Subject: Machine that makes case blanks to size

Hello,

We are a small machine builder, and build to order for packers of furniture, doors and spare parts. They stock dozens of box sizes and still ship air. We want a machine that cuts and creases flat corrugated case blanks to the size of each product, from endless fanfold board. We expect to build 60 a year. It is a middle-priced product, so cost matters, but not above uptime.

The board comes in two lanes side by side, each 400 to 1,000 mm wide and 2 to 5 mm thick. It changes lanes by itself. The stacks stand on 800 x 1,200 mm pallets, 1.25 m high in all, with panels 1,150 mm long. Leave room for a third pallet in reserve.

Blanks are 600 mm to 3 m long, with lengthwise lines as close as 120 mm. We need two blanks a minute. The operator takes them by hand, between 0.8 and 1.0 m above the floor.

Everything, with pallets and operator's screen, must fit on 5 x 7.5 m of floor and under a 2.8 m ceiling. The machine without board should stay under 2,500 kg, and a fork truck must be able to place its main body.

Sites have three-phase 200 V, of which we may draw 4 kVA, and air at 7 bar. The halls are dry but full of paper dust. The panel computer is ours: 21.5 inch, 5.5 kg, VESA 100 mount.

Openings must keep hands from the rollers to ISO 13857. Side barriers must stand a 500 N push at the top. A stop button must be near wherever people work.

Choose processes and suppliers as you see fit.

Regards

---

**What the brief comes down to**

A plain slotted blank needs two long creases, two trimmed edges, about four cross lines and a cut-off. No size repeats, so every tool must move. At two a minute, a blank may take 30 s. The hardest load is all six long knives pressing at once.

**1. Move the board lengthwise and the tools across**

A flat table with one plotting tool would need a bed as long as the 3 m blank. Our cabinet is 1.2 m deep and the installation 6.54 m long, so that table would bring it to about 8.3 m, against 7.5 m allowed. Instead, rollers feed the board past two tool stations. A carriage works across it while it stands, and six heads work along it while it runs.

Each long head carries a knife and a creaser on the same line, so a glue tab's flank can be cut in line with its crease. Four heads serve a plain case; six allow two more lines. A saddle 96 wide with a 3 mm bumper lets neighbours stand 99 apart.

**2. Share one set of tools between the lanes**

Two sets would double the most expensive part of the machine. Each lane has its own pinch roller over a common infeed roller. The idle web waits behind the feed roller under a clamp of 491 mm² x 0.5 N/mm² = 245 N. The price is that the turning infeed roller rubs under the idle web.

**3. Cut by pressure on a plain anvil**

Knives running in grooves would fix the line positions. Crush knives on a smooth hardened roller can cut anywhere. A 40 bore cylinder with a through rod gives 1,206 mm² x 0.7 = 844 N; the lift spring and friction leave about 750 N. The 32 bore cylinders of the creasers and the cross tools leave 480 N at most.

**4. Keep the anvil up under 4,500 N**

Six knives press with 6 x 750 = 4,500 N. The anvil tube is 99.6 outside and 80 inside, on bearings about 3,032 apart. Bunched at mid-span, the knives would bend it by FL³/48EI = 4.4 mm, and a knife can follow only 4 mm.

A solid roller would bend 2.6 mm, but would weigh 175 kg instead of 62. So a cam follower carries the middle of each anvil, on a 160 x 160 x 5 backing beam that gives 0.9 mm under the whole load. The 160 x 160 x 8 tool beam above gives 0.6 mm. With joints and twist I expect up to 2.2 mm, to be tested. An eccentric collar of 1 mm throw sets each follower.

The cross tools roll on a 450 HB wear strip, screwed from below so that its top is unbroken.

**5. Drives**

| Axis | Needed | Given |
|---|---|---|
| Feed | five rollers act like 180 kg at the rim; 0.75 m/s in 0.3 s takes 22 N m | 3.18 x 20 x 0.9 = 57 N m |
| Cross carriage | about 12 kg with belt, pulleys and rotor, 1.5 m/s in 0.1 s: 180 N | 2.39 x 5 x 0.95 / 0.0407 = 279 N |
| Long head | about 13 kg with its rotor, 0.5 m/s in 0.1 s: 65 N | 0.64 x 5 x 0.95 / 0.015 = 203 N |

The feed has 35 N m left for the motor's own rotor, friction, the pressure rollers and pulling board, or about 700 N. All five rollers are 99.6 across and linked 1:1 by toothed belts, so none drags the board. At 150 rpm they feed 47 m/min.

The cross carriage runs on four size 20 blocks. Its 480 N tool force, about 60 mm from the rails, loads each rail with some 290 N sideways and 240 N upward. Each long head hangs on two size 25 blocks and climbs along a common rack. No axis has a brake; rubber buffers end the carriage's and the heads' travel.

**6. Lift the web high enough to unfold**

A 1,150 panel stands upright as it leaves a 1,250 stack, so the crest must be above 2,400. It is at 2,477, and the frame ends at 2,490. From there the web slides down at 40 degrees into the cabinet. The reserve pallet is 1,200 long and goes in from the side, between uprights 1,430 apart.

**7. Cabinet, guards and operator**

The pass line is at 890. Two 20 mm side plates carry the rollers and tool beams; the skin carries only windows, doors, covers, guards and small fittings. The window swings up 100 degrees on gas springs, and two coded switches cut the drives' power when it opens. With no brake the carriage would then coast on at up to 1.5 m/s, so the safety relay lets the drives brake first and cuts their power 0.5 s later; the feed, the slowest to stop, needs 0.3 s. Meanwhile a hand covers 1.6 m/s x 0.3 s = 480 mm (ISO 13855), but the exit roller lies 150 behind the window, so the window needs a lock until the rollers stand. The rear lower doors and the end covers are not interlocked, so two screws bar each door and a slotted lock holds each cover. But the front doors come off whenever scrap is emptied, which bares the turning rollers, so each of these has a coded switch too, just under the opening, where the trays pass over it. The left cover is opened to set the nips' air pressure, beside the roller belts, so it needs a coded switch and such a lock too, with the belts only 100 behind it. These locks and this switch aren't in the model yet, nor is what the last list and the paragraph after it ask for, such as a folding table at the outlet and a driven stop for the cross creaser; all hold up its release. Six stop buttons sit on the end covers, the front left post, the guide frame and the pedestal.

**8. Cables and air**

Each long head has a drag chain with motor, encoder, signal and air lines, all 6 mm across, bent at a radius of 48. The carriage's motor stands still, so its chain, with a radius of 58, holds only signal and air. A small board on each head switches its valves, so one signal cable is enough. Drives and controls are in the right end housing; the roller belts and the air unit are in the left.

**Making 60 a year**

Nothing here repays a mould or a casting pattern.

- Base, beams and guide frame: S235 tube, sawn and welded. Rail seats are ground after welding.
- Side plates: plasma cut, then drilled in a jig; the dowel holes are reamed at assembly, once the frame is aligned.
- Rollers: tube with turned journals welded in. Anvils are hardened over the working width only, which leaves soft ends for the welds, and ground running on their journals.
- Head parts: 6061 plate, milled; flat outlines with holes from few sides.
- Knives and creasers: O1 tool steel, turned, hardened and ground.
- Skin: 1.5 and 3 mm DC01, cut, bent and powder coated. Rivet nuts carry the threads in thin walls.
- Bought: servo gearmotors, guided cylinders, rails, sealed bearings, belts and controls.

**Assembly and service**

1. Weld and level the base, then stand the left side plate.
2. Offer up the rollers, close with the right plate, and fit the flange bearings.
3. Lower in the cut bar, the bed (built on a bench), the cross beam and the long beam.
4. Slide in the backing beam from the front, dowel the beams, and set the followers.
5. Fit drives, belts, panels and wiring, then the skin.
6. Erect the guide frame, fit the rear window and the guards, and set the pedestal.

A wheel comes out with one clip and one pin. With the front lower doors off, the scrap trays are lifted, shifted outward and drawn out through the openings.

**Check against the brief**

- Lane width: 1,000 is met; the pinch wheels span 1,100. A 400 mm web lies on a single guide strip, which is to be tested.
- Board 2 to 5 mm: to be tested, but missed where the lanes differ in thickness. The pressure rollers open to 7 mm. The creasers stop 2 mm above their anvils, so thin board means resetting seven stops by hand. With thick board in the other lane the machine can't then change lanes by itself, since both lanes share the cross creaser; the controller must set its stop. A drive for this stop that holds 480 N, and room for it on the carriage, are still to be worked out. The long creasers can stay as set by hand, since in plain cases heads 2 and 3 crease the left lane, and 4 and 5 the right. Blanks with more long creases still need the same board in both lanes.
- Blank length: 600 is met; the exit roller is 540 ahead of the cross cut. 3 m is missed: the feed sets no upper limit, but a 3 m blank hangs up to 2.85 m out of the outlet without support. It will droop at its fanfold folds, 1,150 apart, so a folding table must carry it. Within the 7.5 m this can be 1.5 m deep; its hinges and stays, and how it folds clear of the window and the front doors, are still to be worked out. How far the last 1.35 m droops over its edge is to be tested.
- Lines 120 apart: met, 99.
- Two a minute: met on paper. Five cross passes at 2 s, 4 s of feed and 5 s to change lanes make 19 s.
- Outlet height: met, 890.
- Floor and ceiling: met; 4.28 x 6.54 m and 2.49 m, or 7.44 m long with the outlet table, which stands 0.9 m farther out than the pedestal. A 3 m blank reaches up to 2.25 m past the pedestal while it runs out, which is 1.3 m beyond the 7.5 m, so the aisle in front must stay free.
- Mass: estimated at 1,950 kg, though the pieces add up to nearer 2,240. Both are under 2,500; to be weighed.
- Fork truck: met; two pockets 340 wide lead under the base beams.
- Power: motors and 24 V supply add up to 3.2 kW and never all run at full load; the draw is to be measured.
- Air at 7 bar: to be tested; the tool forces are worked out at the full 7 bar, with nothing taken off for losses in filter, regulator and hoses.
- Dust: sealed bearings and wipers; life to be tested. Drives and controls have only open vents and a fan without filter, so they need a closed, filtered cabinet.
- Panel computer: met, VESA 100.
- ISO 13857: met at the drawn sizes. The inlet's 12 mm slot needs 100 mm. The roller centres are 130 behind it, and the mouth between the rollers is down to 12 mm some 22 mm earlier, which leaves 108. A 15 mm slot would need 120 and have only 105, so the rear window hangs 3 lower than the front one. Anything over 12 needs 120 too, so its tabs must get slotted holes, to set it by gauge. The outlet keeps its 15 mm, since the exit roller lies 150 behind it, which leaves 125. Board 5 thick has 2 mm of room at the inlet; whether its folds pass is to be tested.
- 500 N on the barriers: to be tested. In the middle it puts 90 MPa into the top rail. At a corner, 750 above an upper screw at 1,200, it would put up to 207 MPa into one stile, close to the yield of 235. So the upper screws sit 300 higher, which leaves 207 x 450 / 750 = 124 MPa.
- Stop buttons: met at the cabinet, with six in all. From the left lane's outlet the one on the end cover is round the corner, so another sits on the front left post. Behind a stack the nearest is 2.8 m away, so the buyer must say whether the guide frame's should move to its rear uprights, 1.4 m away.
- Cost and uptime: not costed, and uptime isn't shown; prices and wear lives must be worked out before release.

The other weak spot is crease depth. Anvils and cut bar sag at mid-span, the bar by up to 0.9 mm under 480 N, so creases may be shallower there. In 4 mm board they are only 2 mm deep, so the bar must become stiffer; the long creases are to be tested. A further one is the crest: if a web snags on its stack, the feed can pull with its rated 57 N m, or 1,150 N, and briefly with its peak of 110 N m, or 2,200 N, if the rollers grip. Even 700 N would press the front 25 mm guide rod with 480 N, or some 350 MPa against a yield of 235, so the rods must be thicker; then to be tested.

design.py (build123d, millimetres) builds the pieces and their assembly, and ends with product, the parts list, where each made piece names the folder of its shop programs. Part 1 of 5:

FILE: design.py
"""On-demand box making machine: it cuts and creases case blanks from two lanes of fanfold board.

x runs across the board, y from the front face backward, z up; the board travels toward -y.
"""
import math
from functools import cache
from itertools import cycle

from build123d import *


# ---- Standard parts
PITCH = {3: 0.5, 4: 0.7, 5: 0.8, 6: 1, 8: 1.25, 10: 1.5, 12: 1.75, 20: 2.5}
CLEAR = {3: 3.4, 4: 4.5, 5: 5.5, 6: 6.6, 8: 9, 10: 11, 12: 13.5}
CAP_HEAD = {3: (5.5, 2.5), 4: (7, 3), 5: (8.5, 4), 6: (10, 5), 8: (13, 6), 10: (16, 8), 12: (18, 10)}  # ISO 4762: head, key
BUTTON_HEAD = {4: (7.6, 2.2, 2.5), 5: (9.5, 2.75, 3), 6: (10.5, 3.3, 4)}  # ISO 7380: head, height, key
HEX_HEAD = {8: (13, 5.3)}  # ISO 4017: across flats, height
COUNTERBORE = {5: (10, 5.5), 6: (11, 6.5)}
SUNK_HEAD = 2.24  # ISO 10642, times the thread
SHOULDER = {8: (6, 11, 13, 5.5, 4), 10: (8, 13, 16, 7, 5)}  # ISO 7379: thread, its length, head, height, key
DOWEL_D, DOWEL_L = 10, 30
LEAD_IN = 0.5
RING_PRESS, WHEEL_PRESS = 0.02, 0.01  # seats of outer rings that turn: N7, and M6 in the tool wheels
RIVET_HOLE = {4: 6, 5: 7, 6: 9}  # blind rivet nuts carry every thread in a thin wall
RIVET_NUTS = {"Short rivet nut M4": (4, 2.3), "Rivet nut M4": (4, 3), "Rivet nut M5": (5, 3), "Rivet nut M6": (6, 3), "Long rivet nut M6": (6, 4)}  # thread, wall
ACCESS = {6: 12, 8: 16}  # holes through which a screw reaches the far wall of a tube
PANEL_HOLE, BARREL_D = 22.5, 22  # IEC 60947-5-1 push buttons
GLAND_HOLE, GLAND_D = 25.5, 25

# ---- Cabinet
HALF_WIDTH, BOTTOM, TOP = 1740, 105, 1590
DEPTH = 1200
MID_Y, MID_Z = DEPTH / 2, (BOTTOM + TOP) / 2
POST_IN, POST_OUT = 1472, 1615
FRAME_T, SKIN_T = 3, 1.5
FACE_HALF = POST_IN - 1
RETURN_IN, RETURN_OUT, RETURN_Z = 85, 40, 375  # returns of the posts
RELIEF = 3
TIE_Y = 65  # line of the screws that tie the skin to the side plates
POST_TIE_Z, RAIL_TIE_Z, HEADER_TIE_Z = 450, (800, 850), (1290, 1530)
HEADER_Z, HEADER_FLANGE = 1247, 45
BAND_Z = (1272, 1505)
BAND_SCREWS = [(x, z) for x in (171, 744, 1317) for z in (1305, 1435)]
LIP_Z, LIP_DEPTH = 885, 95
DOOR_Z = (303, 755)
DOOR_STUDS = [(x, z) for x in (120, 1352) for z in (345, 705)]
DOOR_LIFT, STUD_NECK, STUD_HEAD, STUD_SHANK, KEYHOLE = 35, 6, 10, 11, (7, 14)  # the rail's lowest screws bar this lift
APRON_OPENING = (40, 1420, 400, 690)
CODED_HEAD, CODED_SCREW, CODED_Z = (60, 20, 20), 20, (388, 412)  # a front door's switch, under the opening's edge, and its actuator above
FORK_X, FORK_W, FORK_Z, FORK_T = 588, 340, 147, 4
RAIL_SCREWS = [(x, z) for x in (-1274, -637, 0, 637, 1274) for z in (810, 856)] + [(x, z) for x in (-1447, -317, 317, 1447) for z in (786, 860)]
PLINTH_SCREWS = [(-1447, 267), (1447, 267)] + [(s * FORK_X + dx, 255) for s in (-1, 1) for dx in (-120, 120)]
TAB_X, TAB_Z, TAB = 1447, 195, (30, 20, 55)
RAIL_BEAM, RAIL_BEAM_Z, RAIL_END_T = (40, 100, 3, 6), 825, 8  # box tube: depth, height, wall, corner
CAP_SCREW_Y, CAP_SCREW_Z = (250, 600, 950), 1550
SILL_SCREWS = [(1580, 200), (1580, 1000)]
ROOF_PITCH, ROOF_SCREW_X, ROOF_SCREW_Y = 980, 400, 28
FAN_AT, FAN_PITCH = (1555, 420), 82.5  # 92 mm fan
PLUG_AT, PLUG_PITCH = (1532, 130), 83
GLAND_X, GLAND_Z = 1520, (390, 450, 510)

# ---- End covers
COVER_X = POST_OUT + 2
COVER_DEEP, COVER_HALF = HALF_WIDTH - COVER_X, (TOP - BOTTOM) / 2
COVER_HINGE_Z = (-450, 450)
LOCK_Y, LOCK_SCREWS, LOCK_SQUARE, CAM_T = 70, 45, 8, 4
LOCK_REACH = HALF_WIDTH - (POST_OUT - FRAME_T) + 0.3
STOP_Y, ISOLATOR_Y, CONTROL_Z = 880, 1010, 450
FRONT_STOP_Z = 1150  # on the front left post, for the left lane's outlet
VENTS = [(y, s * z) for y in (440, 540, 640, 740) for s in (-1, 1) for z in range(330, 451, 20)]

# ---- Window
WINDOW_HALF, WINDOW_Z = 1470, (900, 1244)
PROFILE_W, MULLION_W, PROFILE_D, MULLION_X = 40, 50, 30, 485
STILE_X, STILE_L = WINDOW_HALF - PROFILE_W / 2, WINDOW_Z[1] - WINDOW_Z[0] - 2 * PROFILE_W
PANE, PANE_T, PANE_SLOT, PORT_D = (935, 279), 5, (5.4, 8), 5
HINGE_X, HINGE_Z = (-1317, -171, 171, 1317), 1245.5
HINGE_W, HINGE_T, HINGE_RISE, HINGE_HOLE, HINGE_SWING = 60, 6, 7, (18, 21.5), 100
HANDLE_Z, HANDLE_PITCH = 1012, 94
INTERLOCK_Z, ACTUATOR = (915, 955), (60, 40, 12)
STRUT_X, STRUT_EYE, STRUT_PIN, STRUT_BLOCK = 1450, 10, 8, (60, 22, 40)  # gas springs
STRUT_TOP, STRUT_FOOT = (43, 1206), (193, 990)  # past centre when the window is shut
WINDOW_TAB, WINDOW_TAB_Z = 66, 1000  # the rear window is screwed fast
REAR_DROP = 3  # and hangs lower than the front one, so that its slot is 12

# ---- Base and side plates
BASE_TUBE, BASE_Z = (100, 100, 4, 8), 280
BASE_TOP, BASE_UNDER = BASE_Z + 50, BASE_Z - 50
FOOT_X, FOOT_Y, FOOT_PLATE_Z, FOOT_PLATE_T = 1545, (100, 1100), 125, 20
PLATE_X, PLATE_T, PLATE_Y, PLATE_TOP = 1475, 20, 45, 1560
PLATE_OUT = PLATE_X + PLATE_T
STRUT_SPACER = PLATE_X - STRUT_X - STRUT_EYE / 2
SEAT_BAR = 40
SEAT_Z, SEAT_SCREW_Y, SEAT_DOWEL_Y = BASE_TOP + SEAT_BAR / 2, (130, 440, 760, 1070), (200, 1000)
TRAY = (1300, 960, 70)

# ---- Board path
PASS_Z, BOARD_T = 890, 4
ROLLER_Y = {"exit roller": 150, "knife anvil": 350, "crease anvil": 470, "feed": 870, "infeed roller": 1070}
CROSS_Y = 690
ANVIL_TUBE, ANVIL_HARD = 100, 1340  # hard over the working width
ROLLER_D = ANVIL_TUBE - 0.4  # the anvils as ground; the rubber rollers match them, so that the board doesn't drag
ROLLER_BORE, CORE_D, ROLLER_HALF, COVER_HALF_L = 80, 90, 1430, 1400
ROLLER_Z = PASS_Z - ROLLER_D / 2
JOURNAL_D, NECK_D, PLUG_L, PLUG_PROUD, JOURNAL_HOLE = 40, 50, 40, 5, 60
JOURNAL_X = ROLLER_HALF + PLUG_PROUD
SHOULDER_X, IDLE_END_X, DRIVE_END_X = PLATE_OUT + 2, 1550, 1642
FLANGE_PITCH, FLANGE_T, INSERT_L = 144, 15, 49
KEY, KEY_X, KEYSEAT_DEPTH = (12, 8, 80), 1595, 5  # DIN 6885 A
PULLEY_TEETH, BELT_PITCH, PULLEY_R, PULLEY_W, BELT_W, BELT_T = 32, 8, 40, 28, 20, 3
BELT_X = (1565, 1595, 1625)
FEED_MOTOR_Z, FEED_SPACER_L, FEED_PLATE, FEED_PLATE_PITCH = ROLLER_Z - 200, 30, (145, 15), 116
LEDGE, LEDGE_Z, LEDGE_Y, LEDGE_SCREW_Y = (30, 20), 876, 90, (250, 605, 770, 970)
LEDGE_X, LEDGE_TOP = PLATE_X - LEDGE[0] / 2, LEDGE_Z + LEDGE[1] / 2
BED_Y, BED_W, BED_T, BED_LEG, BED_SCREW = LEDGE_SCREW_Y, 90, 3, 60, 30
CUT_BAR, CUT_BAR_Z, CUT_END_T, CUT_END_SCREWS = (50, 100, 4, 8), 815, 15, (-25, 25)
CUT_STRIP, CUT_SCREW_X = (2880, 40, 25, 4), range(-1300, 1301, 520)
BACKING_BEAM, BACKING_Z, BACKING_LUG = (160, 160, 5, 10), 638, (20, 200, 70, 60)  # a cam follower on it carries the middle of each anvil
FOLLOWER_D, FOLLOWER_L, FOLLOWER_STUD, FOLLOWER_COLLAR, FOLLOWER_THROW = 40, 21.6, (18, 36.5), (22, 16), 1  # KRE40
FOLLOWER_Z = PASS_Z - ROLLER_D - FOLLOWER_D / 2

# ---- Pressure and pinch rollers
WHEEL_D, WHEEL_W, WHEEL_X = 80, 200, range(250, 1151, 225)
SHELL_D, SHELL_WALL, AXLE_D, HUB_L, HUB_PLUG = 60, 3, 25, 18, 15
SHELL_BEARING = (25, 47, 12, 32.5)  # 6005: bore, outside, width, inner ring
SHOE_W, AXLE_SPACER_L = 24, 12
PRESSURE_Z = PASS_Z + BOARD_T + WHEEL_D / 2
PRESSURE_LIFT, SHOE_PINS, SPRING_SEAT = 3, 35, 18
GUIDE_D, GUIDE_L = 10, 70  # ISO 7379
PRESSURE_SPRING = (2.5, 22, 7, 62, 46)  # wire, outside, coils, free, fitted
LANE_X, NIP_HALF, NIP_SHOE = 700, 610, 20
LUG, LUG_Z = (15, 200, 100), 1035
MEASURE_X, MEASURE_Y, MEASURE_D, MEASURE_SCREW_Z = 830, 970, 64, (1025, 1055)
HOLD_X, HOLD_Z, HOLD_FOOT, HOLD_PAD = 1010, 942, (20, 100, 60), (20, 60, 20)  # the clamp that parks an idle web
EDGE_CELL, CELL_HOLE = (880, 780), 30  # with no board there, it looks through a hole in the bed
CELL_PITCH = 24

# ---- Tools, from the wheel's centre
STROKE, KNIFE_D, CREASER_D = 20, 76, 72
CYLINDER_STROKE, KNIFE_RESERVE = 25, 4  # a knife presses on its anvil, and follows it as it gives
TOOL_Z = PASS_Z + KNIFE_D / 2 + STROKE
WHEEL_BEARING, WHEEL_FLANGE = (10, 26, 8, 15.1), (28, 2)  # F6000
WHEEL_SEAT = WHEEL_BEARING[1] - WHEEL_PRESS
TOOL_HUB, WHEEL_SHIM = (36, 8.9), 1  # outside, half width
FORK, FORK_GAP, FORK_LEG, FORK_BRIDGE, FORK_SCREW = (44, 98), 24, 26, (42, 52), 42
CYLINDER_T, CYLINDER_Z, YOKE_T = 50, (66, 136), 12
CYLINDER_W, TOOL_FORCE = {25: 96, 32: 96, 40: 110}, {32: 480, 40: 750}  # by bore; newtons at the wheel, at 7 bar
CYLINDER_SCREWS, CYLINDER_GRIP = [(y, z) for y in (-25, 25) for z in (80, 122)], 20
LIFT_SPRING = (1.6, 20, 8, 70, 50)
STOP_FLANGE, STOP_THREAD, TAIL_END = 8, 16, 205
NIP_Z = PRESSURE_Z + STROKE
NIP_CYLINDER_Z = NIP_Z + NIP_SHOE - FORK_BRIDGE[1]

# ---- Tool beams and heads
BEAM, BEAM_END_T, BEAM_SCREW, SEAT_DEPTH = (160, 160, 8, 12), 20, 50, 0.5
BEAM_HALF, BEAM_FACE = PLATE_X - BEAM_END_T, BEAM[0] / 2
RAIL_HALF, RAIL_GAUGE = 1450, 50
RAIL_HOLES = range(-1380, 1381, 120)  # every second hole of the 60 pitch
GUIDE = {20: dict(w=20, h=17.5, screw=5, sink=8.5, block=(78, 44), high=30, holes=(18, 16), deep=6),
         25: dict(w=23, h=22, screw=6, sink=9, block=(84, 48), high=40, holes=(17.5, 17.5), deep=8)}
HEAD_X, HEAD_REACH, HEAD_PITCH = (-1270, -985, -775, -305, -30, 175), 1402, 99
LONG_Y, LONG_Z = (ROLLER_Y["knife anvil"] + ROLLER_Y["crease anvil"]) / 2, 1340
TOOL_SPAN = ROLLER_Y["crease anvil"] - LONG_Y
SADDLE, SADDLE_Y = (96, 18), (-126, 100)
SADDLE_Z = LONG_Z - BEAM_FACE + SEAT_DEPTH - GUIDE[25]["high"]
WEB_T, WEB_HALF, WEB_SCREW_Y = 15, 100, (-88, 0, 88)
WEB_X, WEB_TOP = CYLINDER_T / 2, SADDLE_Z - SADDLE[1] - TOOL_Z
MODULE, PINION_TEETH, PINION_W, PINION_HUB, BACKLASH = 1.5, 20, 18, (25, 12), 0.1
PINION_R = MODULE * PINION_TEETH / 2
RACK, RACK_Z, RACK_SCREW_X = 20, 1275, range(-1400, 1401, 280)
RACK_SCREW_Z, PINION_Z = RACK_Z + 13, RACK_Z + MODULE - PINION_R
MOTOR_PLATE_Y, MOTOR_PLATE_T, MOTOR_PLATE_H, MOTOR_PLATE_FEET = -118, 12, 100, (-36, 36)
GEARBOX = {60: dict(pilot=40, circle=52, screw=5, shaft=14, out=37, key=(5, 2)),
           80: dict(pilot=60, circle=70, screw=6, shaft=20, out=54, key=(6, 2.5))}
VALVE, VALVE_Z, VALVE_SCREW = (56, 60, 32), 190, 20
ARM_W, ARM_T, ARM_SCREW, ARM_FOOT = 60, 3, 18, 12
BOARD, BOARD_CORNER, BOARD_SCREW, BOARD_SPACER, BOARD_RISE = (56, 44, 1.6), 2, 23, 5, 75
CHAIN_D, CHAIN_R, CHAIN_END = 15, {"long": 48, "cross": 58}, (25, 26)  # the long chains hang on spacers, clear of the other heads' arms
LANES = [-65 + 26 * k for k in range(6)]
TROUGH, TROUGH_SCREW_X = {"long": (180, 30, 2), "cross": (80, 30, 2)}, -1435
CARRIAGE_X, CARRIAGE_REACH, CARRIAGE, CARRIAGE_Z = -1330, 1350, (200, 15), (1003, 1205)
CARRIAGE_Y, CROSS_TOOL_X, CROSS_BLOCK_X, CROSS_BLOCK_SINK = CROSS_Y + CYLINDER_T / 2, 50, 58, 8.5
CROSS_BEAM_Y, CROSS_BEAM_Z = CARRIAGE_Y + CARRIAGE[1] + GUIDE[20]["high"] - SEAT_DEPTH + BEAM_FACE, 1080
CROSS_PULLEY_X, CROSS_BELT_Y, CROSS_BELT_Z = 1560, 760, 1240
CLAMP, CLAMP_Z, CLAMP_CAP_T, CLAMP_SCREWS = (100, 60, 20), CROSS_BELT_Z - PULLEY_R - BELT_T, 10, (35, 18)
CLAMP_FEET, BELT_TOOTH = (-20, 20), (5.2, 3.4)
BRACKET, BRACKET_Y, BRACKET_SCREWS = (125, 20, 110), 780, (-38, 38)
BUFFER_D, BUFFER_L, SWITCH, SWITCH_FACE, SWITCH_SCREWS, SWITCH_GRIP = 40, 25, (40, 20, 12), 10, (12, 24), 7
SWITCH_X, SWITCH_Y = CARRIAGE_REACH + CLAMP[0] / 2 - 3, 782  # the belt clamp passes over it, and trips it before the buffer is met

# ---- Electrics and air
PANEL_T, PANEL_SPACER_L, PANEL_MARGIN = 3, 20, 15
PANEL_X = PLATE_OUT + PANEL_SPACER_L + PANEL_T
DRIVE_PANEL, CONTROL_PANEL, AIR_PANEL = (100, 1100, 380, 735), (100, 680, 975, 1390), (100, 640, 380, 735)
DRIVE_Z, DRIVE_SCREW, DRIVE_PLUGS, DRIVE_DEEP = 520, 90, (-50, -10, 35), {"small": 135, "large": 175, "filter": 100}
EARTH_STUD, PLATE_EARTH, COVER_EARTH, FEED_CABLE = (1060, 630), (1130, 680), (60, 0), (970, 745)
MANIFOLD, MANIFOLD_AT, MANIFOLD_PORTS, MANIFOLD_SCREW = (180, 24, 30), (560, 1356), range(-60, 61, 20), 80
SMALL_DRIVE_Y, LARGE_DRIVE_Y, FILTER_Y = range(190, 591, 80), (720, 830), 980
TRUNK_Z, TRUNK_SCREW_Y = 690, (200, 600, 1000)
DIN_Z, DIN_SCREW_Y = (1085, 1290), (160, 620)
AIR_UNIT_AT, AIR_UNIT_SCREW, NIP_VALVE_AT = (440, 560), 70, (200, 620)

# ---- Guide frame
FRAME_X, UPRIGHT, TIE_TUBE, SOLE = 1555, (50, 80, 3, 6), (50, 50, 3, 6), (120, 160, 8)
UPRIGHT_Y, LOW_TOP, HIGH_TOP = (2600, 3220, 4730), 2200, 2490
SPAN = FRAME_X - UPRIGHT[0] / 2
BAR_D, BAR_WALL, BAR_PLUG_L, BAR_SCREW = 60, 2, 20, 14
BAR_Z, REAR_BAR_Z = (1760, 1945, 2155), 1500
ROD_D, ROD_Y, ROD_Z = 25, (UPRIGHT_Y[1], 3820), HIGH_TOP - TIE_TUBE[1] / 2
STRIP_X, STRIP_W, STRIP_T, CREST_R = (-880, -350, 350, 880), 80, 4, 80
CREST_Z, FALL_Y = ROD_Z + ROD_D / 2, UPRIGHT_Y[2] + BAR_D / 2
FALL_R = FALL_Y - ROD_Y[1]
RUN, RISE = ROD_Y[0] - UPRIGHT_Y[0], CREST_Z - CREST_R - BAR_Z[1]
SLOPE = math.atan2(RISE, RUN) + math.asin((CREST_R - BAR_D / 2) / math.hypot(RUN, RISE))
FINGER_W, FINGER_HEAD, FINGER_EAR, FINGER_SCREW_Y = 16, 140, 56, 1180
HOOD_HALF, HOOD_R, HOOD_EDGES, RIB_X, RIB_T = 1440, 400, ((40, -105), (300, 137)), (-1300, 0, 1300), 4
RIB_SPAN = (126, 158)  # degrees about the hood's centre
COLLAR_X, COLLAR_T = (-1235, -240, 1235), 20
STACK_CELL_X, STACK_CELL_TILT = 1040, 25  # it looks down and back, at the stack
GUARD_X, GUARD_TUBE, GUARD_Z, GUARD_SCREW_Z = 1565, (30, 30, 2, 4), (150, 1965), (600, 1500)
GUARD_END = UPRIGHT_Y[0] - UPRIGHT[1] / 2
MESH_PITCH, MESH_WIRE, MESH_EYES = (220, 35), 3, (6, 51)
FRAME_STOP_Z = (1160, 1240)
WEB_CENTRE, WEB_W, FOLD, STACK_H, PALLET = 880, 600, 1150, 1100, (800, 1200, 144)
INLET, INLET_T, INLET_NUT = (72, 50, 60), 4, 42
PARKED_Y = 925  # an idle web waits behind the feed roller

# ---- Pedestal
PEDESTAL = (2245, -235)
SOLE_PLATE, SOLE_SHIFT = (490, 540, 8), 25
COLUMN, COLUMN_T, COLUMN_R, COLUMN_TOP = (260, 220), 2, 22, 1037
SHELF, SHELF_Z, SHELF_T = (520, -365, -65), 938, 6
DESK = [(-COLUMN[1] / 2, COLUMN_TOP), (-140, COLUMN_TOP), (-235, 952), (-235, SHELF_Z)]
BUTTON_X, DESK_SCREW = (-50, 0, 52), (-78, 990)
LID_HOLE, LID_HOLE_Y, NUT_PLATE = 40, 50, (50, 16, 5)
SCREEN, SCREEN_AT, SCREEN_TILT, SCREEN_BRACKET_T, VESA = (485, 275, 40), (-11, 1148), 41, 6, 100

SIDES = (-1, 1)


# ======== Features. A point across an axis is (y, z) for "X", (x, z) for "Y" and (x, y) for "Z".
WAY = {"X": (1, 0, 0), "Y": (0, 1, 0), "Z": (0, 0, 1)}
CUT = Mode.SUBTRACT
CENTRE = [(0, 0)]


def across(axis, at):
    return {"X": Plane.YZ.offset(at), "Y": Plane.XZ.offset(-at), "Z": Plane.XY.offset(at)}[axis]


def prism(sketch, axis, lo, hi, mode=Mode.ADD):
    extrude(sketch.moved(across(axis, lo).location), hi - lo, dir=WAY[axis], mode=mode)


def block(x0, x1, y0, y1, z0, z1, mode=Mode.ADD):
    with Locations(((x0 + x1) / 2, (y0 + y1) / 2, (z0 + z1) / 2)):
        Box(abs(x1 - x0), abs(y1 - y0), abs(z1 - z0), mode=mode)


def rounds(axis, points, d, lo, hi, mode=Mode.ADD):
    with Locations(across(axis, (lo + hi) / 2)), Locations(*points):
        Cylinder(d / 2, abs(hi - lo), mode=mode)


def holes(axis, points, d, lo, hi):
    rounds(axis, points, d, lo, hi, CUT)


def counterbores(axis, points, screw, face, back, depth=None):
    d, depth = COUNTERBORE[screw][0], depth or COUNTERBORE[screw][1]
    holes(axis, points, CLEAR[screw], face, back)
    holes(axis, points, d, face, face + math.copysign(depth, back - face))


def countersinks(places, screw, depth):
    """At places whose z points out of the face."""
    with Locations(*places):
        CounterSinkHole(CLEAR[screw] / 2, SUNK_HEAD * screw / 2, depth, counter_sink_angle=90)


def facing(origin, z_dir, x_dir=None):
    return Location(Plane(origin=origin, x_dir=x_dir, z_dir=z_dir))


def corners(u, v, u0=0, v0=0):
    return [(u0 + a * u, v0 + b * v) for a in SIDES for b in SIDES]


def both_sides(points):
    return [(s * u, v) for s in SIDES for u, v in points]


def oblong(u0, u1, v0, v1, r=0):
    with BuildSketch() as sketch, Locations(((u0 + u1) / 2, (v0 + v1) / 2)):
        RectangleRounded(u1 - u0, v1 - v0, r) if r else Rectangle(u1 - u0, v1 - v0)
    return sketch.sketch


def slots(points, length, width, angle=0):
    with BuildSketch() as sketch, Locations(*points):
        SlotOverall(length, width, rotation=angle)
    return sketch.sketch


def outline(points):
    turn = sum(a[0] * b[1] - b[0] * a[1] for a, b in zip(points, points[1:] + points[:1]))
    with BuildSketch() as sketch:
        Polygon(*(points if turn > 0 else points[::-1]), align=None)
    return sketch.sketch


def hexagon(across_flats):
    with BuildSketch() as sketch:
        RegularPolygon(across_flats / 2, 6, major_radius=False)
    return sketch.sketch


def box_tube(w, h, wall, r):
    with BuildSketch() as sketch:
        RectangleRounded(w, h, r)
        RectangleRounded(w - 2 * wall, h - 2 * wall, r - wall, mode=CUT)
    return sketch.sketch


def ring(outside, bore):
    with BuildSketch() as sketch:
        Circle(outside / 2)
        Circle(bore / 2, mode=CUT)
    return sketch.sketch


def folded(points, t, radii=None):
    """Section of a bent sheet: points run along one face with the metal on their left; inside radii, t unless given."""
    face = [Vector(*p) for p in points]
    ways = [(b - a).normalized() for a, b in zip(face, face[1:])]
    lefts = [Vector(-w.Y, w.X) for w in (ways[0], *ways, ways[-1])]
    back = [p + (a + b) * (t / (1 + a.dot(b))) for p, a, b in zip(face, lefts, lefts[1:])]
    with BuildSketch() as sketch:
        Polygon(*face, *back[::-1], align=None)
        for k, r in enumerate(radii or [t] * (len(face) - 2), 1):
            inside, outside = (back[k], face[k]) if ways[k - 1].cross(ways[k]).Z > 0 else (face[k], back[k])
            fillet(sketch.vertices().sort_by_distance(inside)[0], r)
            fillet(sketch.vertices().sort_by_distance(outside)[0], r + t)
    return sketch.sketch


def turned(points, mode=Mode.ADD):
    """Revolves a half section of (radius, z) about z."""
    revolve(outline(points).moved(Plane.XZ.location), Axis.Z, mode=mode)


def sleeve(outside, bore, length, edge=0):
    """A plain ring from z = 0, its outer edges broken."""
    with BuildPart() as part:
        prism(ring(outside, bore), "Z", 0, length)
        if edge:
            chamfer([e for e in part.edges().filter_by(GeomType.CIRCLE) if e.radius > outside / 2 - 0.01], edge)
    return part.part


def on_slope(u, n=0):
    """(y, z) at u up the board's slope from the middle crossbar, n above the underside of the guide strips."""
    r = BAR_D / 2 + n
    return UPRIGHT_Y[0] + u * math.cos(SLOPE) - r * math.sin(SLOPE), BAR_Z[1] + u * math.sin(SLOPE) + r * math.cos(SLOPE)


def slope_at(z, n=0):
    return on_slope((z - on_slope(0, n)[1]) / math.sin(SLOPE), n)


SLOPE_NORMAL = (0, -math.sin(SLOPE), math.cos(SLOPE))


def bolt_circle(size):
    half = GEARBOX[size]["circle"] / 2 / math.sqrt(2)
    return corners(half, half)


def panel_screws(panel):
    y0, y1, z0, z1 = panel
    return corners((y1 - y0) / 2 - PANEL_MARGIN, (z1 - z0) / 2 - PANEL_MARGIN, (y0 + y1) / 2, (z0 + z1) / 2)


def head_range(k):
    """From the left buffer to the right one, less the room that the other heads take."""
    return -HEAD_REACH + k * HEAD_PITCH, HEAD_REACH - (len(HEAD_X) - 1 - k) * HEAD_PITCH


def chain_anchors(which):
    """(x, y from the beam's middle) of each drag chain's fixed end: the middle of its head's travel."""
    return [(sum(head_range(k)) / 2, y) for k, y in enumerate(LANES)] if which == "long" else [(0, 0)]


# ======== Base: a weldment of box tube
def make_base_beam():
    with BuildPart() as part:
        prism(box_tube(*BASE_TUBE), "X", -PLATE_OUT, PLATE_OUT)
        holes("Y", [(x, z - BASE_Z) for x, z in PLINTH_SCREWS], RIVET_HOLE[6], -BASE_TUBE[0] / 2, 0)
    return part.part


def make_end_beam():
    with BuildPart() as part:
        prism(box_tube(*BASE_TUBE), "Y", FRAME_T - MID_Y, MID_Y - FRAME_T)
        holes("Z", [(x - FOOT_X, y - MID_Y) for x, y in SILL_SCREWS], RIVET_HOLE[6], 0, BASE_TUBE[1] / 2)
    return part.part


def make_leg():
    with BuildPart() as part:
        prism(box_tube(*BASE_TUBE), "Z", 0, BASE_UNDER - FOOT_PLATE_Z - FOOT_PLATE_T)
        holes("X", [(0, 40)], 6.6, 0, BASE_TUBE[0] / 2)  # vent
    return part.part


def make_foot_plate():
    half = BASE_TUBE[0] / 2
    with BuildPart() as part:
        block(-half, half, -half, half, 0, FOOT_PLATE_T)
        holes("Z", CENTRE, 20, 0, FOOT_PLATE_T)
    return part.part


def make_plinth_tab():
    w, deep, high = TAB
    with BuildPart() as part:
        block(-w / 2, w / 2, 0, deep, -high, 0)
        holes("Y", [(0, TAB_Z - BASE_UNDER)], 6, 0, deep)
    return part.part


def make_seat_bar():
    half = SEAT_BAR / 2
    with BuildPart() as part:
        block(-half, half, 20 - MID_Y, MID_Y - 20, -half, half)
        holes("X", [(y - MID_Y, 0) for y in SEAT_SCREW_Y], 12, -half, half)
        holes("X", [(y - MID_Y, 0) for y in SEAT_DOWEL_Y], DOWEL_D, -half, half)
    return part.part


def make_fork_channel():
    half, leg = FORK_W / 2 + FORK_T, BASE_UNDER - FORK_Z
    with BuildPart() as part:
        prism(folded([(half, -leg), (half, 0), (-half, 0), (-half, -leg)], FORK_T), "Y", FRAME_T - MID_Y, MID_Y - FRAME_T)
    return part.part


def make_scrap_tray():
    """Lies on the base beams by its two rims."""
    long, wide, deep = TRAY
    x, y, rim, t = long / 2, wide / 2, 55, SKIN_T
    with BuildPart() as part:
        prism(folded([(-y - rim, 0), (-y, 0), (-y, -deep), (y, -deep), (y, 0), (y + rim, 0)], t), "X", 4 - x, x - 4)
        prism(folded([(-x, -8), (-x, -deep), (x, -deep), (x, -8)], t), "Y", 4 - y, y - 4)
    return part.part


# ======== Side plates
BEAM_CENTRES = [(LONG_Y, LONG_Z), (CROSS_BEAM_Y, CROSS_BEAM_Z), (LONG_Y, BACKING_Z)]
BEAM_SCREWS = [p for y, z in BEAM_CENTRES for p in corners(BEAM_SCREW, BEAM_SCREW, y, z)]
PLATE_DOWELS = [(y, z + s * BEAM_SCREW) for y, z in BEAM_CENTRES for s in SIDES] + [(y, SEAT_Z) for y in SEAT_DOWEL_Y]
BUFFERS = [(LONG_Y, SADDLE_Z - SADDLE[1] / 2), (CARRIAGE_Y + CARRIAGE[1] / 2, CROSS_BEAM_Z)]
BRACKET_BOLTS = [(BRACKET_Y + BRACKET[1] / 2, CROSS_BELT_Z + z) for z in BRACKET_SCREWS]
JACK_AT = (BRACKET_Y + BRACKET[1] / 2, CROSS_BELT_Z)
FEED_PLATE_SCREWS = corners(FEED_PLATE_PITCH / 2, FEED_PLATE_PITCH / 2)


def side_plate(side):
    """Its holes are measured from the floor and from the cabinet's front face."""
    feed_y, t = ROLLER_Y["feed"], PLATE_T
    with BuildPart() as part:
        prism(oblong(PLATE_Y, DEPTH - PLATE_Y, BASE_TOP, PLATE_TOP, 5), "X", 0, t)
        for window in ((150, LONG_Y - 100, 430, 690), (150, 590, 430, BACKING_Z - 100), (LONG_Y + 100, 590, 430, 690),
                       (150, 630, 1020, 1170), (720, 1070, 1350, 1490), (LONG_Y - 95, LONG_Y + 95, 1425, 1540), (940, 1070, 1100, 1290)):
            prism(oblong(*window, 25), "X", 0, t, CUT)
        prism(oblong(CROSS_BELT_Y - 15, CROSS_BELT_Y + 15, CROSS_BELT_Z - 55, CROSS_BELT_Z + 55, 10), "X", 0, t, CUT)
        prism(oblong(CROSS_BEAM_Y - 36, CROSS_BEAM_Y + 44, CROSS_BEAM_Z + BEAM_FACE, CROSS_BEAM_Z + BEAM_FACE + 34, 6), "X", 0, t, CUT)
        holes("X", [(y, ROLLER_Z) for y in ROLLER_Y.values()], JOURNAL_HOLE, 0, t)
        holes("X", [(y, ROLLER_Z + s * FLANGE_PITCH / 2) for y in ROLLER_Y.values() for s in SIDES], 12, 0, t)
        holes("X", BEAM_SCREWS + [(y, SEAT_Z) for y in SEAT_SCREW_Y], CLEAR[12], 0, t)
        holes("X", PLATE_DOWELS, DOWEL_D, 0, t)
        holes("X", [(CROSS_Y, CUT_BAR_Z + z) for z in CUT_END_SCREWS], CLEAR[10], 0, t)
        holes("X", [(y, LEDGE_Z) for y in LEDGE_SCREW_Y] + BRACKET_BOLTS, CLEAR[8], 0, t)
        holes("X", [(y, z) for y in (TIE_Y, DEPTH - TIE_Y) for z in (POST_TIE_Z, *RAIL_TIE_Z, *HEADER_TIE_Z)] + BUFFERS, 8, 0, t)
        holes("X", [(y, CAP_SCREW_Z) for y in CAP_SCREW_Y] + [STRUT_FOOT, PLATE_EARTH], 6, 0, t)
        holes("X", [(TIE_Y, z) for z in INTERLOCK_Z], 5, 0, t)
        if side < 0:
            holes("X", [(feed_y, FEED_MOTOR_Z)], 130, 0, t)
            holes("X", [FEED_CABLE], 32, 0, t)
            holes("X", [(feed_y + y, FEED_MOTOR_Z + z) for y, z in FEED_PLATE_SCREWS], 8, 0, t)
            holes("X", panel_screws(AIR_PANEL), 6, 0, t)
        else:
            prism(oblong(660, 1050, 430, 690, 25), "X", 0, t, CUT)
            holes("X", [JACK_AT], CLEAR[8], 0, t)
            holes("X", panel_screws(DRIVE_PANEL) + panel_screws(CONTROL_PANEL), 6, 0, t)
    return part.part


def make_left_side_plate():
    return side_plate(-1)


def make_right_side_plate():
    return side_plate(1)


def make_ledge():
    w, h = LEDGE
    pins = [ROLLER_Y[name] + s * SHOE_PINS for name in ("exit roller", "feed") for s in SIDES]
    with BuildPart() as part:
        block(-w / 2, w / 2, LEDGE_Y - MID_Y, MID_Y - LEDGE_Y, -h / 2, h / 2)
        holes("X", [(y - MID_Y, 0) for y in LEDGE_SCREW_Y], 8, -w / 2, w / 2)
        holes("Z", [(0, y + s * BED_SCREW - MID_Y) for y in BED_Y for s in SIDES], 5, -h / 2, h / 2)
        holes("Z", [(0, y - MID_Y) for y in pins], 8, -h / 2, h / 2)
    return part.part


BED_CHANNEL_HALF = PLATE_X - LEDGE[0] - 5


def make_bed_plate():
    half, flat = BED_W / 2, BED_W / 2 - 2 * BED_T - RELIEF
    with BuildPart() as part:
        prism(folded([(half, BED_T - BED_LEG), (half, BED_T), (-half, BED_T), (-half, BED_T - BED_LEG)], BED_T), "X", -BED_CHANNEL_HALF, BED_CHANNEL_HALF)
        block(-POST_IN, POST_IN, -flat, flat, 0, BED_T)
        holes("Z", corners(LEDGE_X, BED_SCREW), CLEAR[5], 0, BED_T)
        holes("Z", both_sides([(EDGE_CELL[0], EDGE_CELL[1] - BED_Y[2])]), CELL_HOLE, 0, BED_T)
    return part.part


def make_cut_bar():
    with BuildPart() as part:
        prism(box_tube(*CUT_BAR), "X", CUT_END_T - PLATE_X, PLATE_X - CUT_END_T)
        holes("Z", [(x, 0) for x in CUT_SCREW_X], CLEAR[8], 0, CUT_BAR[1] / 2)
        holes("Z", [(x, 0) for x in CUT_SCREW_X], ACCESS[8], -CUT_BAR[1] / 2, 0)
    return part.part


def make_cut_bar_end():
    w, h = CUT_BAR[:2]
    with BuildPart() as part:
        block(0, CUT_END_T, -w / 2, w / 2, -h / 2, h / 2)
        holes("X", [(0, z) for z in CUT_END_SCREWS], 10, 0, CUT_END_T)
    return part.part


def make_cut_strip():
    """The cross knife's anvil; screwed from below, so that its top is unbroken. Its round edges lift the board on."""
    long, w, h, r = CUT_STRIP
    with BuildPart() as part:
        prism(oblong(-w / 2, w / 2, 0, h, r), "X", -long / 2, long / 2)
        holes("Z", [(x, 0) for x in CUT_SCREW_X], 8, 0, 17)
    return part.part


# ======== Rollers
def long_tube(outside, bore, half):
    with BuildPart() as part:
        prism(ring(outside, bore), "X", -half, half)
    return part.part


def make_roller_core():
    return long_tube(CORE_D, ROLLER_BORE, ROLLER_HALF)


def make_roller_cover():
    return long_tube(ROLLER_D, CORE_D + 0.1, COVER_HALF_L)


def make_anvil_tube():
    return long_tube(ROLLER_D, ROLLER_BORE, ROLLER_HALF)


def journal(end_x, keyed):
    """Welded into the roller's tube, since the lathe takes no whole roller."""
    plug, neck, seat, c = ROLLER_BORE / 2 - 0.1, NECK_D / 2, JOURNAL_D / 2 - 0.01, 1
    shoulder, end = SHOULDER_X - JOURNAL_X, end_x - JOURNAL_X
    with BuildPart() as part:
        turned([(0, -PLUG_L), (plug - c, -PLUG_L), (plug, c - PLUG_L), (plug, -c), (plug - c, 0), (neck, 0), (neck, shoulder - LEAD_IN),
                (neck - LEAD_IN, shoulder), (seat, shoulder), (seat, end - c), (seat - c, end), (0, end)])
        if keyed:
            prism(slots([(0, KEY_X - JOURNAL_X)], KEY[2], KEY[0], 90), "X", JOURNAL_D / 2 - KEYSEAT_DEPTH, JOURNAL_D / 2, CUT)
    return part.part


def make_drive_journal():
    return journal(DRIVE_END_X, True)


def make_idle_journal():
    return journal(IDLE_END_X, False)


def make_feed_motor_plate():
    size, t = FEED_PLATE
    with BuildPart() as part:
        prism(oblong(-size / 2, size / 2, -size / 2, size / 2, 10), "Z", 0, t)
        holes("Z", CENTRE, GEARBOX[80]["pilot"], 0, t)
        holes("Z", bolt_circle(80), CLEAR[6], 0, t)
        prism(slots(FEED_PLATE_SCREWS, CLEAR[8] + 6, CLEAR[8], 90), "Z", 0, t, CUT)  # the belt is tensioned in these
    return part.part


def make_motor_spacer():
    return sleeve(18, CLEAR[8], FEED_SPACER_L, LEAD_IN)


PRESSURE_SHELL_HALF = LEDGE_X - SHOE_W / 2 - AXLE_SPACER_L - HUB_L
PINCH_SHELL_HALF = NIP_HALF - SHOE_W / 2 - AXLE_SPACER_L - HUB_L


def axle(half):
    with BuildPart() as part:
        rounds("X", CENTRE, AXLE_D, -half, half)
    return part.part


def make_pressure_axle():
    return axle(LEDGE_X + SHOE_W / 2)


def make_pinch_axle():
    return axle(NIP_HALF + SHOE_W / 2)


def make_pressure_shell():
    return long_tube(SHELL_D, SHELL_D - 2 * SHELL_WALL, PRESSURE_SHELL_HALF)


def make_pinch_shell():
    return long_tube(SHELL_D, SHELL_D - 2 * SHELL_WALL, PINCH_SHELL_HALF)


def make_pressure_wheel():
    return long_tube(WHEEL_D, SHELL_D + 0.1, WHEEL_W / 2)


def make_shell_hub():
    """Seat for a 6005 bearing."""
    r, plug, seat, bore, c = SHELL_D / 2 - 0.5, SHELL_D / 2 - SHELL_WALL - 0.1, (SHELL_BEARING[1] - RING_PRESS) / 2, 20, LEAD_IN
    floor = HUB_L - SHELL_BEARING[2]
    with BuildPart() as part:
        turned([(bore, -HUB_PLUG), (plug - c, -HUB_PLUG), (plug, c - HUB_PLUG), (plug, 0), (r, 0), (r, HUB_L - c), (r - c, HUB_L),
                (seat + c, HUB_L), (seat, HUB_L - c), (seat, floor), (bore, floor)])
    return part.part


def make_axle_spacer():
    return sleeve(31, AXLE_D + 0.2, AXLE_SPACER_L, LEAD_IN)


def make_pressure_shoe():
    """Its ears ride on two shoulder screws; it comes down on the ledge when no board is under the wheels."""
    w, half, sole, seat, top = SHOE_W / 2, SHOE_PINS + 14, BOARD_T + LEDGE_TOP - PRESSURE_Z, SPRING_SEAT + LEDGE_TOP - PRESSURE_Z, 22
    with BuildPart() as part:
        with BuildSketch(mode=Mode.PRIVATE) as section:
            add(outline([(-half, sole), (half, sole), (half, seat), (17, seat), (17, top), (-17, top), (-17, seat), (-half, seat)]))
            fillet([v for v in section.vertices() if abs(v.X) < 20 and v.Y < 0], 6)
            fillet([v for v in section.vertices() if abs(v.X) > 40 or v.Y > 0], 2)
        prism(section.sketch, "X", -w, w)
        holes("X", CENTRE, AXLE_D, -w, w)
        holes("Z", [(0, s * SHOE_PINS) for s in SIDES], GUIDE_D + 0.2, sole, seat)
        holes("Z", CENTRE, 6, 0, top)
    return part.part


def make_nip_shoe():
    w, half = SHOE_W / 2, FORK[1] / 2 + 3
    with BuildPart() as part:
        prism(oblong(-half, half, -NIP_SHOE, NIP_SHOE, 3), "X", -w, w)
        holes("X", CENTRE, AXLE_D, -w, w)
        holes("Z", [(0, s * FORK_SCREW) for s in SIDES], CLEAR[6], -NIP_SHOE, NIP_SHOE)
        holes("Z", CENTRE, 6, 0, NIP_SHOE)
    return part.part


def make_spring_sleeve():
    """Holds a pressure spring down under the shoulder screw's head; its skirt ends the shoe's lift."""
    seat, top, bore, c = PRESSURE_SPRING[4] - PRESSURE_LIFT, GUIDE_L - SPRING_SEAT - PRESSURE_LIFT, GUIDE_D / 2 + 0.1, LEAD_IN
    with BuildPart() as part:
        turned([(bore, 0), (7.5 - c, 0), (7.5, c), (7.5, seat), (12, seat), (12, top - c), (12 - c, top), (bore, top)])
    return part.part


def coil(spring):
    wire, outside, _, _, fitted = spring
    return sleeve(outside, outside - 2 * wire, fitted)


def make_pressure_spring():
    return coil(PRESSURE_SPRING)


def make_nip_lug():
    t, long, high = LUG
    y = ROLLER_Y["infeed roller"] - CROSS_BEAM_Y - BEAM_FACE
    with BuildPart() as part:
        block(-t / 2, t / 2, 0, long, -high / 2, high / 2)
        holes("X", [(y + u, NIP_CYLINDER_Z + v - LUG_Z) for u, v in CYLINDER_SCREWS], 6, -t / 2, t / 2)
    return part.part


def make_hold_foot():
    """Carries the rubber pad of a lane's clamp."""
    t, w, h = HOLD_FOOT
    with BuildPart() as part:
        block(-t / 2, t / 2, -w / 2, w / 2, -h, 0)
        holes("Z", [(0, s * FORK_SCREW) for s in SIDES], CLEAR[6], -h, 0)
    return part.part


# ======== Tools
def make_fork():
    (w, long), (under, top) = FORK, FORK_BRIDGE
    with BuildPart() as part:
        prism(oblong(-w / 2, w / 2, -long / 2, long / 2, 3), "Z", under, top)
        for x in (-w / 2, FORK_GAP / 2):
            prism(oblong(x, x + (w - FORK_GAP) / 2, -FORK_LEG / 2, FORK_LEG / 2, 2), "Z", -FORK_LEG / 2, under)
        holes("X", CENTRE, WHEEL_BEARING[0], -w / 2, w / 2)
        holes("Z", [(0, s * FORK_SCREW) for s in SIDES], CLEAR[6], under, top)
    return part.part


def tool_hub():
    """Half section of a wheel's hub from its back round to its front; it lies between the flanges of two F6000 bearings."""
    (d, z), seat, c = TOOL_HUB, WHEEL_SEAT / 2, 0.3
    return [(d / 2, z - c), (d / 2 - c, z), (seat + c, z), (seat, z - c), (seat, c - z), (seat + c, -z), (d / 2 - c, -z), (d / 2, c - z)]


def blend_hub(part, half):
    fillet([e for e in part.edges().filter_by(GeomType.CIRCLE) if abs(e.radius - TOOL_HUB[0] / 2) + abs(abs(e.arc_center.Z) - half) < 0.01], 1)


KNIFE_T, KNIFE_LAND, KNIFE_ANGLE = 5, 0.2, 60
KNIFE_HEEL = KNIFE_D / 2 - (KNIFE_T - KNIFE_LAND) / 2 / math.tan(math.radians(KNIFE_ANGLE / 2))
CREASER_T = 4


def make_knife():
    """Crush knife, bevelled from both sides."""
    hub, t = TOOL_HUB[0] / 2, KNIFE_T / 2
    with BuildPart() as part:
        turned(tool_hub() + [(hub, -t), (KNIFE_HEEL, -t), (KNIFE_D / 2, -KNIFE_LAND / 2), (KNIFE_D / 2, KNIFE_LAND / 2), (KNIFE_HEEL, t), (hub, t)])
        blend_hub(part, t)
    return part.part


def make_creaser():
    hub, t, r = TOOL_HUB[0] / 2, CREASER_T / 2, CREASER_D / 2
    with BuildPart() as part:
        turned(tool_hub() + [(hub, -t), (r, -t), (r, t), (hub, t)])
        fillet([e for e in part.edges().filter_by(GeomType.CIRCLE) if e.radius > r - 0.01], t - 0.4)
        blend_hub(part, t)
    return part.part


CLIP_Z, CLIP_T, CLIP_GROOVE, CLIP_SLOT = FORK[0] + 0.1, 1, 8, 1.1
CLIP_END = CLIP_Z + 3.5


def make_wheel_pin():
    """Headed pin with a groove for a DIN 6799 clip."""
    r, groove, end, c = WHEEL_BEARING[0] / 2 - 0.01, CLIP_GROOVE / 2, CLIP_END, LEAD_IN
    with BuildPart() as part:
        turned([(0, -3), (7.5 - c, -3), (7.5, c - 3), (7.5, 0), (r, 0), (r, CLIP_Z), (groove, CLIP_Z), (groove, CLIP_Z + CLIP_SLOT), (r, CLIP_Z + CLIP_SLOT), (r, end - c), (r - c, end), (0, end)])
    return part.part


WHEEL_SPACER_L = 2 * (TOOL_HUB[1] + WHEEL_FLANGE[1] - WHEEL_BEARING[2])


def make_wheel_spacer():
    """Between the inner rings."""
    return sleeve(14, WHEEL_BEARING[0] + 0.2, WHEEL_SPACER_L, 0.3)


def make_lift_spring():
    return coil(LIFT_SPRING)


def tail_stop(travel):
    """Screws on the cylinder's tail rod: the skirt ends the stroke, the flange carries the lift spring."""
    skirt, c = LIFT_SPRING[4] - travel, LEAD_IN
    top = skirt + STOP_FLANGE
    with BuildPart() as part:
        turned([(0, 0), (7.5 - c, 0), (7.5, c), (7.5, skirt), (12, skirt), (12, top - c), (12 - c, top), (0, top)])
        holes("Z", CENTRE, 8, 0, top)
        holes("Z", CENTRE, CLEAR[8], 0, top - STOP_THREAD)
    return part.part


def make_depth_stop():
    return tail_stop(STROKE)


def make_knife_stop():
    return tail_stop(STROKE + KNIFE_RESERVE)


# ======== Tool beams and heads
def tool_beam(size):
    """Rail seats are ground in the underside."""
    g, wall = GUIDE[size], BEAM_FACE - BEAM[2]
    with BuildPart() as part:
        prism(box_tube(*BEAM), "X", -BEAM_HALF, BEAM_HALF)
        for s in SIDES:
            block(-BEAM_HALF, BEAM_HALF, s * RAIL_GAUGE - g["w"] / 2 - 0.1, s * RAIL_GAUGE + g["w"] / 2 + 0.1, -BEAM_FACE, SEAT_DEPTH - BEAM_FACE, CUT)
        holes("Z", [(x, s * RAIL_GAUGE) for x in RAIL_HOLES for s in SIDES], g["screw"], -BEAM_FACE, -wall)
        if size == 25:
            holes("Y", [(x, RACK_SCREW_Z - LONG_Z) for x in RACK_SCREW_X], 5, -BEAM_FACE, -wall)
            holes("Z", trough_screws("long"), 5, wall, BEAM_FACE)
        else:  # laid with its rails to the front: y is the machine's -z, z its y
            holes("Y", trough_screws("cross"), 5, -BEAM_FACE, -wall)
            holes("Y", both_sides([(SWITCH_X + x, SWITCH_Y - CROSS_BEAM_Y) for x in SWITCH_SCREWS]), 4, -BEAM_FACE, -wall)
            holes("Y", [(s * EDGE_CELL[0] + k * CELL_PITCH / 2, EDGE_CELL[1] - CROSS_BEAM_Y) for s in SIDES for k in SIDES], 4, wall, BEAM_FACE)
            holes("Z", [(s * MEASURE_X, CROSS_BEAM_Z - z) for s in SIDES for z in MEASURE_SCREW_Z], 6, wall, BEAM_FACE)
            holes("Z", [(s * HOLD_X + u, CROSS_BEAM_Z - HOLD_Z - v) for s in SIDES for u, v in CYLINDER_SCREWS], 6, wall, BEAM_FACE)
    return part.part


def trough_screws(which):
    return [(TROUGH_SCREW_X, 0)] + chain_anchors(which)


def make_long_beam():
    return tool_beam(25)


def make_cross_beam():
    return tool_beam(20)


def make_beam_end():
    with BuildPart() as part:
        block(0, BEAM_END_T, -BEAM_FACE, BEAM_FACE, -BEAM_FACE, BEAM_FACE)
        holes("X", corners(BEAM_SCREW, BEAM_SCREW), 12, 0, BEAM_END_T)
        holes("X", [(0, s * BEAM_SCREW) for s in SIDES], DOWEL_D, 0, BEAM_END_T)
    return part.part


def make_backing_beam():
    with BuildPart() as part:
        prism(box_tube(*BACKING_BEAM), "X", -BEAM_HALF, BEAM_HALF)
        holes("Z", [(BEAM_HALF - 100, 0)], 6.6, -BEAM_FACE, 0)  # vent
    return part.part


def make_backing_lug():
    """Straddles the backing beam, and takes the eccentric collars of two KRE40 cam followers."""
    (t, long, high, legs), half = BACKING_LUG, BEAM_FACE + 0.5
    with BuildPart() as part:
        prism(oblong(-long / 2, long / 2, -legs, high, 5), "X", -t, 0)
        prism(oblong(-half, half, -2 * legs, 0, BACKING_BEAM[3]), "X", -t, 0, CUT)
        holes("X", both_sides([(TOOL_SPAN - FOLLOWER_THROW, FOLLOWER_Z - BACKING_Z - BEAM_FACE)]), FOLLOWER_COLLAR[0], -t, 0)
    return part.part


def trough(which):
    """Aluminium channel in which the drag chains lie."""
    w, h, t = TROUGH[which]
    with BuildPart() as part:
        block(-RAIL_HALF, RAIL_HALF, -w / 2, w / 2, 0, h)
        block(-RAIL_HALF, RAIL_HALF, t - w / 2, w / 2 - t, t, h, CUT)
        holes("Z", trough_screws(which), CLEAR[5], 0, t)
    return part.part


def make_long_trough():
    return trough("long")


def make_cross_trough():
    return trough("cross")


SADDLE_BLOCK_SCREWS = [p for s in SIDES for p in corners(*GUIDE[25]["holes"], 0, s * RAIL_GAUGE)]
SADDLE_WEB_SCREWS = [(WEB_X + WEB_T / 2, y) for y in WEB_SCREW_Y]
SADDLE_MOTOR_SCREWS = [(x, MOTOR_PLATE_Y + MOTOR_PLATE_T / 2) for x in MOTOR_PLATE_FEET]


def make_saddle():
    w, t = SADDLE
    with BuildPart() as part:
        prism(oblong(-w / 2, w / 2, *SADDLE_Y, 4), "Z", -t, 0)
        holes("Z", SADDLE_BLOCK_SCREWS + SADDLE_MOTOR_SCREWS, CLEAR[6], -t, 0)
        counterbores("Z", SADDLE_WEB_SCREWS, 6, 0, -t)
    return part.part


def make_head_web():
    """Carries the two cylinders and the valves; z is measured from the wheels' centres."""
    with BuildPart() as part:
        prism(oblong(-WEB_HALF, WEB_HALF, CYLINDER_Z[0], WEB_TOP, 3), "X", 0, WEB_T)
        for s in SIDES:
            prism(oblong(s * TOOL_SPAN - 22, s * TOOL_SPAN + 22, 145, 220, 10), "X", 0, WEB_T, CUT)
        holes("X", [(s * TOOL_SPAN + y, z) for s in SIDES for y, z in CYLINDER_SCREWS], 6, 0, WEB_T)
        holes("X", [(s * VALVE_SCREW, VALVE_Z) for s in SIDES], 4, 0, WEB_T)
        holes("Z", [(WEB_T / 2, y) for y in WEB_SCREW_Y], 6, WEB_TOP - 17, WEB_TOP)
    return part.part


def make_head_motor_plate():
    half, z, t = SADDLE[0] / 2 - 3, PINION_Z - SADDLE_Z, MOTOR_PLATE_T
    with BuildPart() as part:
        prism(oblong(-half, half, 0, MOTOR_PLATE_H, 3), "Y", 0, t)
        holes("Y", [(0, z)], GEARBOX[60]["pilot"], 0, t)
        holes("Y", [(u, z + v) for u, v in bolt_circle(60)], CLEAR[5], 0, t)
        holes("Y", [(s * ARM_SCREW, MOTOR_PLATE_H - ARM_FOOT) for s in SIDES], 5, 0, t)
        holes("Z", [(x, t / 2) for x in MOTOR_PLATE_FEET], 6, 0, 17)
    return part.part

def involute_gap():
    """One tooth space of the pinion, half a pitch from +x."""
    pressure = math.radians(20)
    base, root, tip = PINION_R * math.cos(pressure), PINION_R - 1.25 * MODULE, PINION_R + MODULE + 0.4
    inv = lambda a: math.tan(a) - a
    half = lambda r: math.pi / PINION_TEETH / 2 + BACKLASH / 2 / PINION_R - inv(pressure) + inv(math.acos(min(base / r, 1)))
    at = lambda r, s: (r * math.cos(math.pi / PINION_TEETH + s * half(r)), r * math.sin(math.pi / PINION_TEETH + s * half(r)))
    with BuildSketch() as sketch:
        with BuildLine():
            for s in SIDES:
                Line(at(root, s), at(base, s))
                ThreePointArc(at(base, s), at(PINION_R, s), at(tip, s))
            Line(at(root, -1), at(root, 1))
            Line(at(tip, -1), at(tip, 1))
        make_face()
    return sketch.sketch


def make_pinion():
    (hub, hub_l), g = PINION_HUB, GEARBOX[60]
    with BuildPart() as part:
        rounds("Z", CENTRE, 2 * (PINION_R + MODULE), 0, PINION_W)
        with BuildSketch(), PolarLocations(0, PINION_TEETH):
            add(involute_gap())
        extrude(amount=PINION_W, mode=CUT)
        rounds("Z", CENTRE, hub, -hub_l, 0)
        holes("Z", CENTRE, g["shaft"], -hub_l, PINION_W)
        block(0, g["shaft"] / 2 + g["key"][1] + 0.3, -g["key"][0] / 2, g["key"][0] / 2, -hub_l, PINION_W, CUT)  # DIN 6885
        holes("Y", [(0, -hub_l / 2)], 5, 0, hub / 2)
    return part.part


CHAIN_RISE = CHAIN_END[1] + 2 * CHAIN_R["cross"] + TROUGH["cross"][2]
LONG_ARM_Z, CROSS_ARM_Z = SADDLE_Z + MOTOR_PLATE_H - ARM_FOOT, CARRIAGE_Z[1] - 3 * ARM_FOOT


def chain_arm(rise, lanes):
    """Carries the head's board, and the drag chain's moving end in one of the lanes."""
    half = ARM_W / 2
    with BuildPart() as part:
        prism(folded([(0, -ARM_FOOT), (0, rise), (max(lanes) + 15, rise)], ARM_T), "X", -half, half)
        holes("Y", [(s * ARM_SCREW, 0) for s in SIDES], CLEAR[5], -ARM_T, 0)
        holes("Y", [(s * BOARD_SCREW, BOARD_RISE) for s in SIDES], 3, -ARM_T, 0)
        holes("Z", [(0, y) for y in lanes], CLEAR[5], rise, rise + ARM_T)
    return part.part


def make_long_chain_arm():
    return chain_arm(LONG_Z + BEAM_FACE + CHAIN_RISE - LONG_ARM_Z, [y - MOTOR_PLATE_Y for y in LANES])


def make_cross_chain_arm():
    return chain_arm(CROSS_BEAM_Z + BEAM_FACE + CHAIN_RISE - CROSS_ARM_Z, [CROSS_BEAM_Y - CARRIAGE_Y])


def make_head_board():
    """Switches a head's two valves from the controller's outputs."""
    w, h, t = BOARD
    with BuildPart() as part:
        prism(oblong(-w / 2, w / 2, -h / 2, h / 2, BOARD_CORNER), "Z", 0, t)
        holes("Z", [(s * BOARD_SCREW, 0) for s in SIDES], 3.2, 0, t)
    return part.part


CARRIAGE_BLOCKS = corners(CROSS_BLOCK_X, RAIL_GAUGE, 0, CROSS_BEAM_Z)
CARRIAGE_BLOCK_SCREWS = [p for x, z in CARRIAGE_BLOCKS for p in corners(*GUIDE[20]["holes"], x, z)]
CLAMP_BOLTS = [(x, CLAMP_Z - CLAMP[2] / 2) for x in CLAMP_FEET]


def make_carriage_plate():
    """z is measured from the wheels' centres."""
    w, t = CARRIAGE
    low = lambda points: [(x, z - TOOL_Z) for x, z in points]
    with BuildPart() as part:
        prism(oblong(-w / 2, w / 2, CARRIAGE_Z[0] - TOOL_Z, CARRIAGE_Z[1] - TOOL_Z, 4), "Y", 0, t)
        counterbores("Y", low(CARRIAGE_BLOCK_SCREWS), 5, 0, t, CROSS_BLOCK_SINK)
        counterbores("Y", low(CLAMP_BOLTS), 6, 0, t)
        holes("Y", [(s * CROSS_TOOL_X + x, z) for s in SIDES for x, z in CYLINDER_SCREWS], 6, 0, t)
        holes("Y", [(s * VALVE_SCREW, VALVE_Z - 20) for s in SIDES], 4, 0, t)
        holes("Y", low([(s * ARM_SCREW, CROSS_ARM_Z) for s in SIDES]), 5, 0, t)
    return part.part


def make_clamp_base():
    long, w, h = CLAMP
    with BuildPart() as part:
        prism(oblong(-long / 2, long / 2, -w / 2, w / 2, 3), "Z", -h, 0)
        holes("Z", corners(*CLAMP_SCREWS), 5, -h, 0)
        holes("Y", [(x, -h / 2) for x in CLAMP_FEET], 6, -w / 2, 17 - w / 2)
    return part.part


def make_clamp_cap():
    """Its grooves take the teeth of the cross belt's two ends, and draw them down on the clamp base."""
    long, w = CLAMP[0], CLAMP[1] - 8
    with BuildPart() as part:
        prism(oblong(-long / 2, long / 2, -w / 2, w / 2, 3), "Z", 0, CLAMP_CAP_T)
        holes("Z", corners(*CLAMP_SCREWS), CLEAR[5], 0, CLAMP_CAP_T)
        prism(slots([(BELT_PITCH * (k + 0.5), 0) for k in range(-6, 6)], BELT_W + 7, BELT_TOOTH[0], 90), "Z", 0, BELT_TOOTH[1], CUT)
    return part.part


BRACKET_REACH = CROSS_PULLEY_X - PLATE_OUT
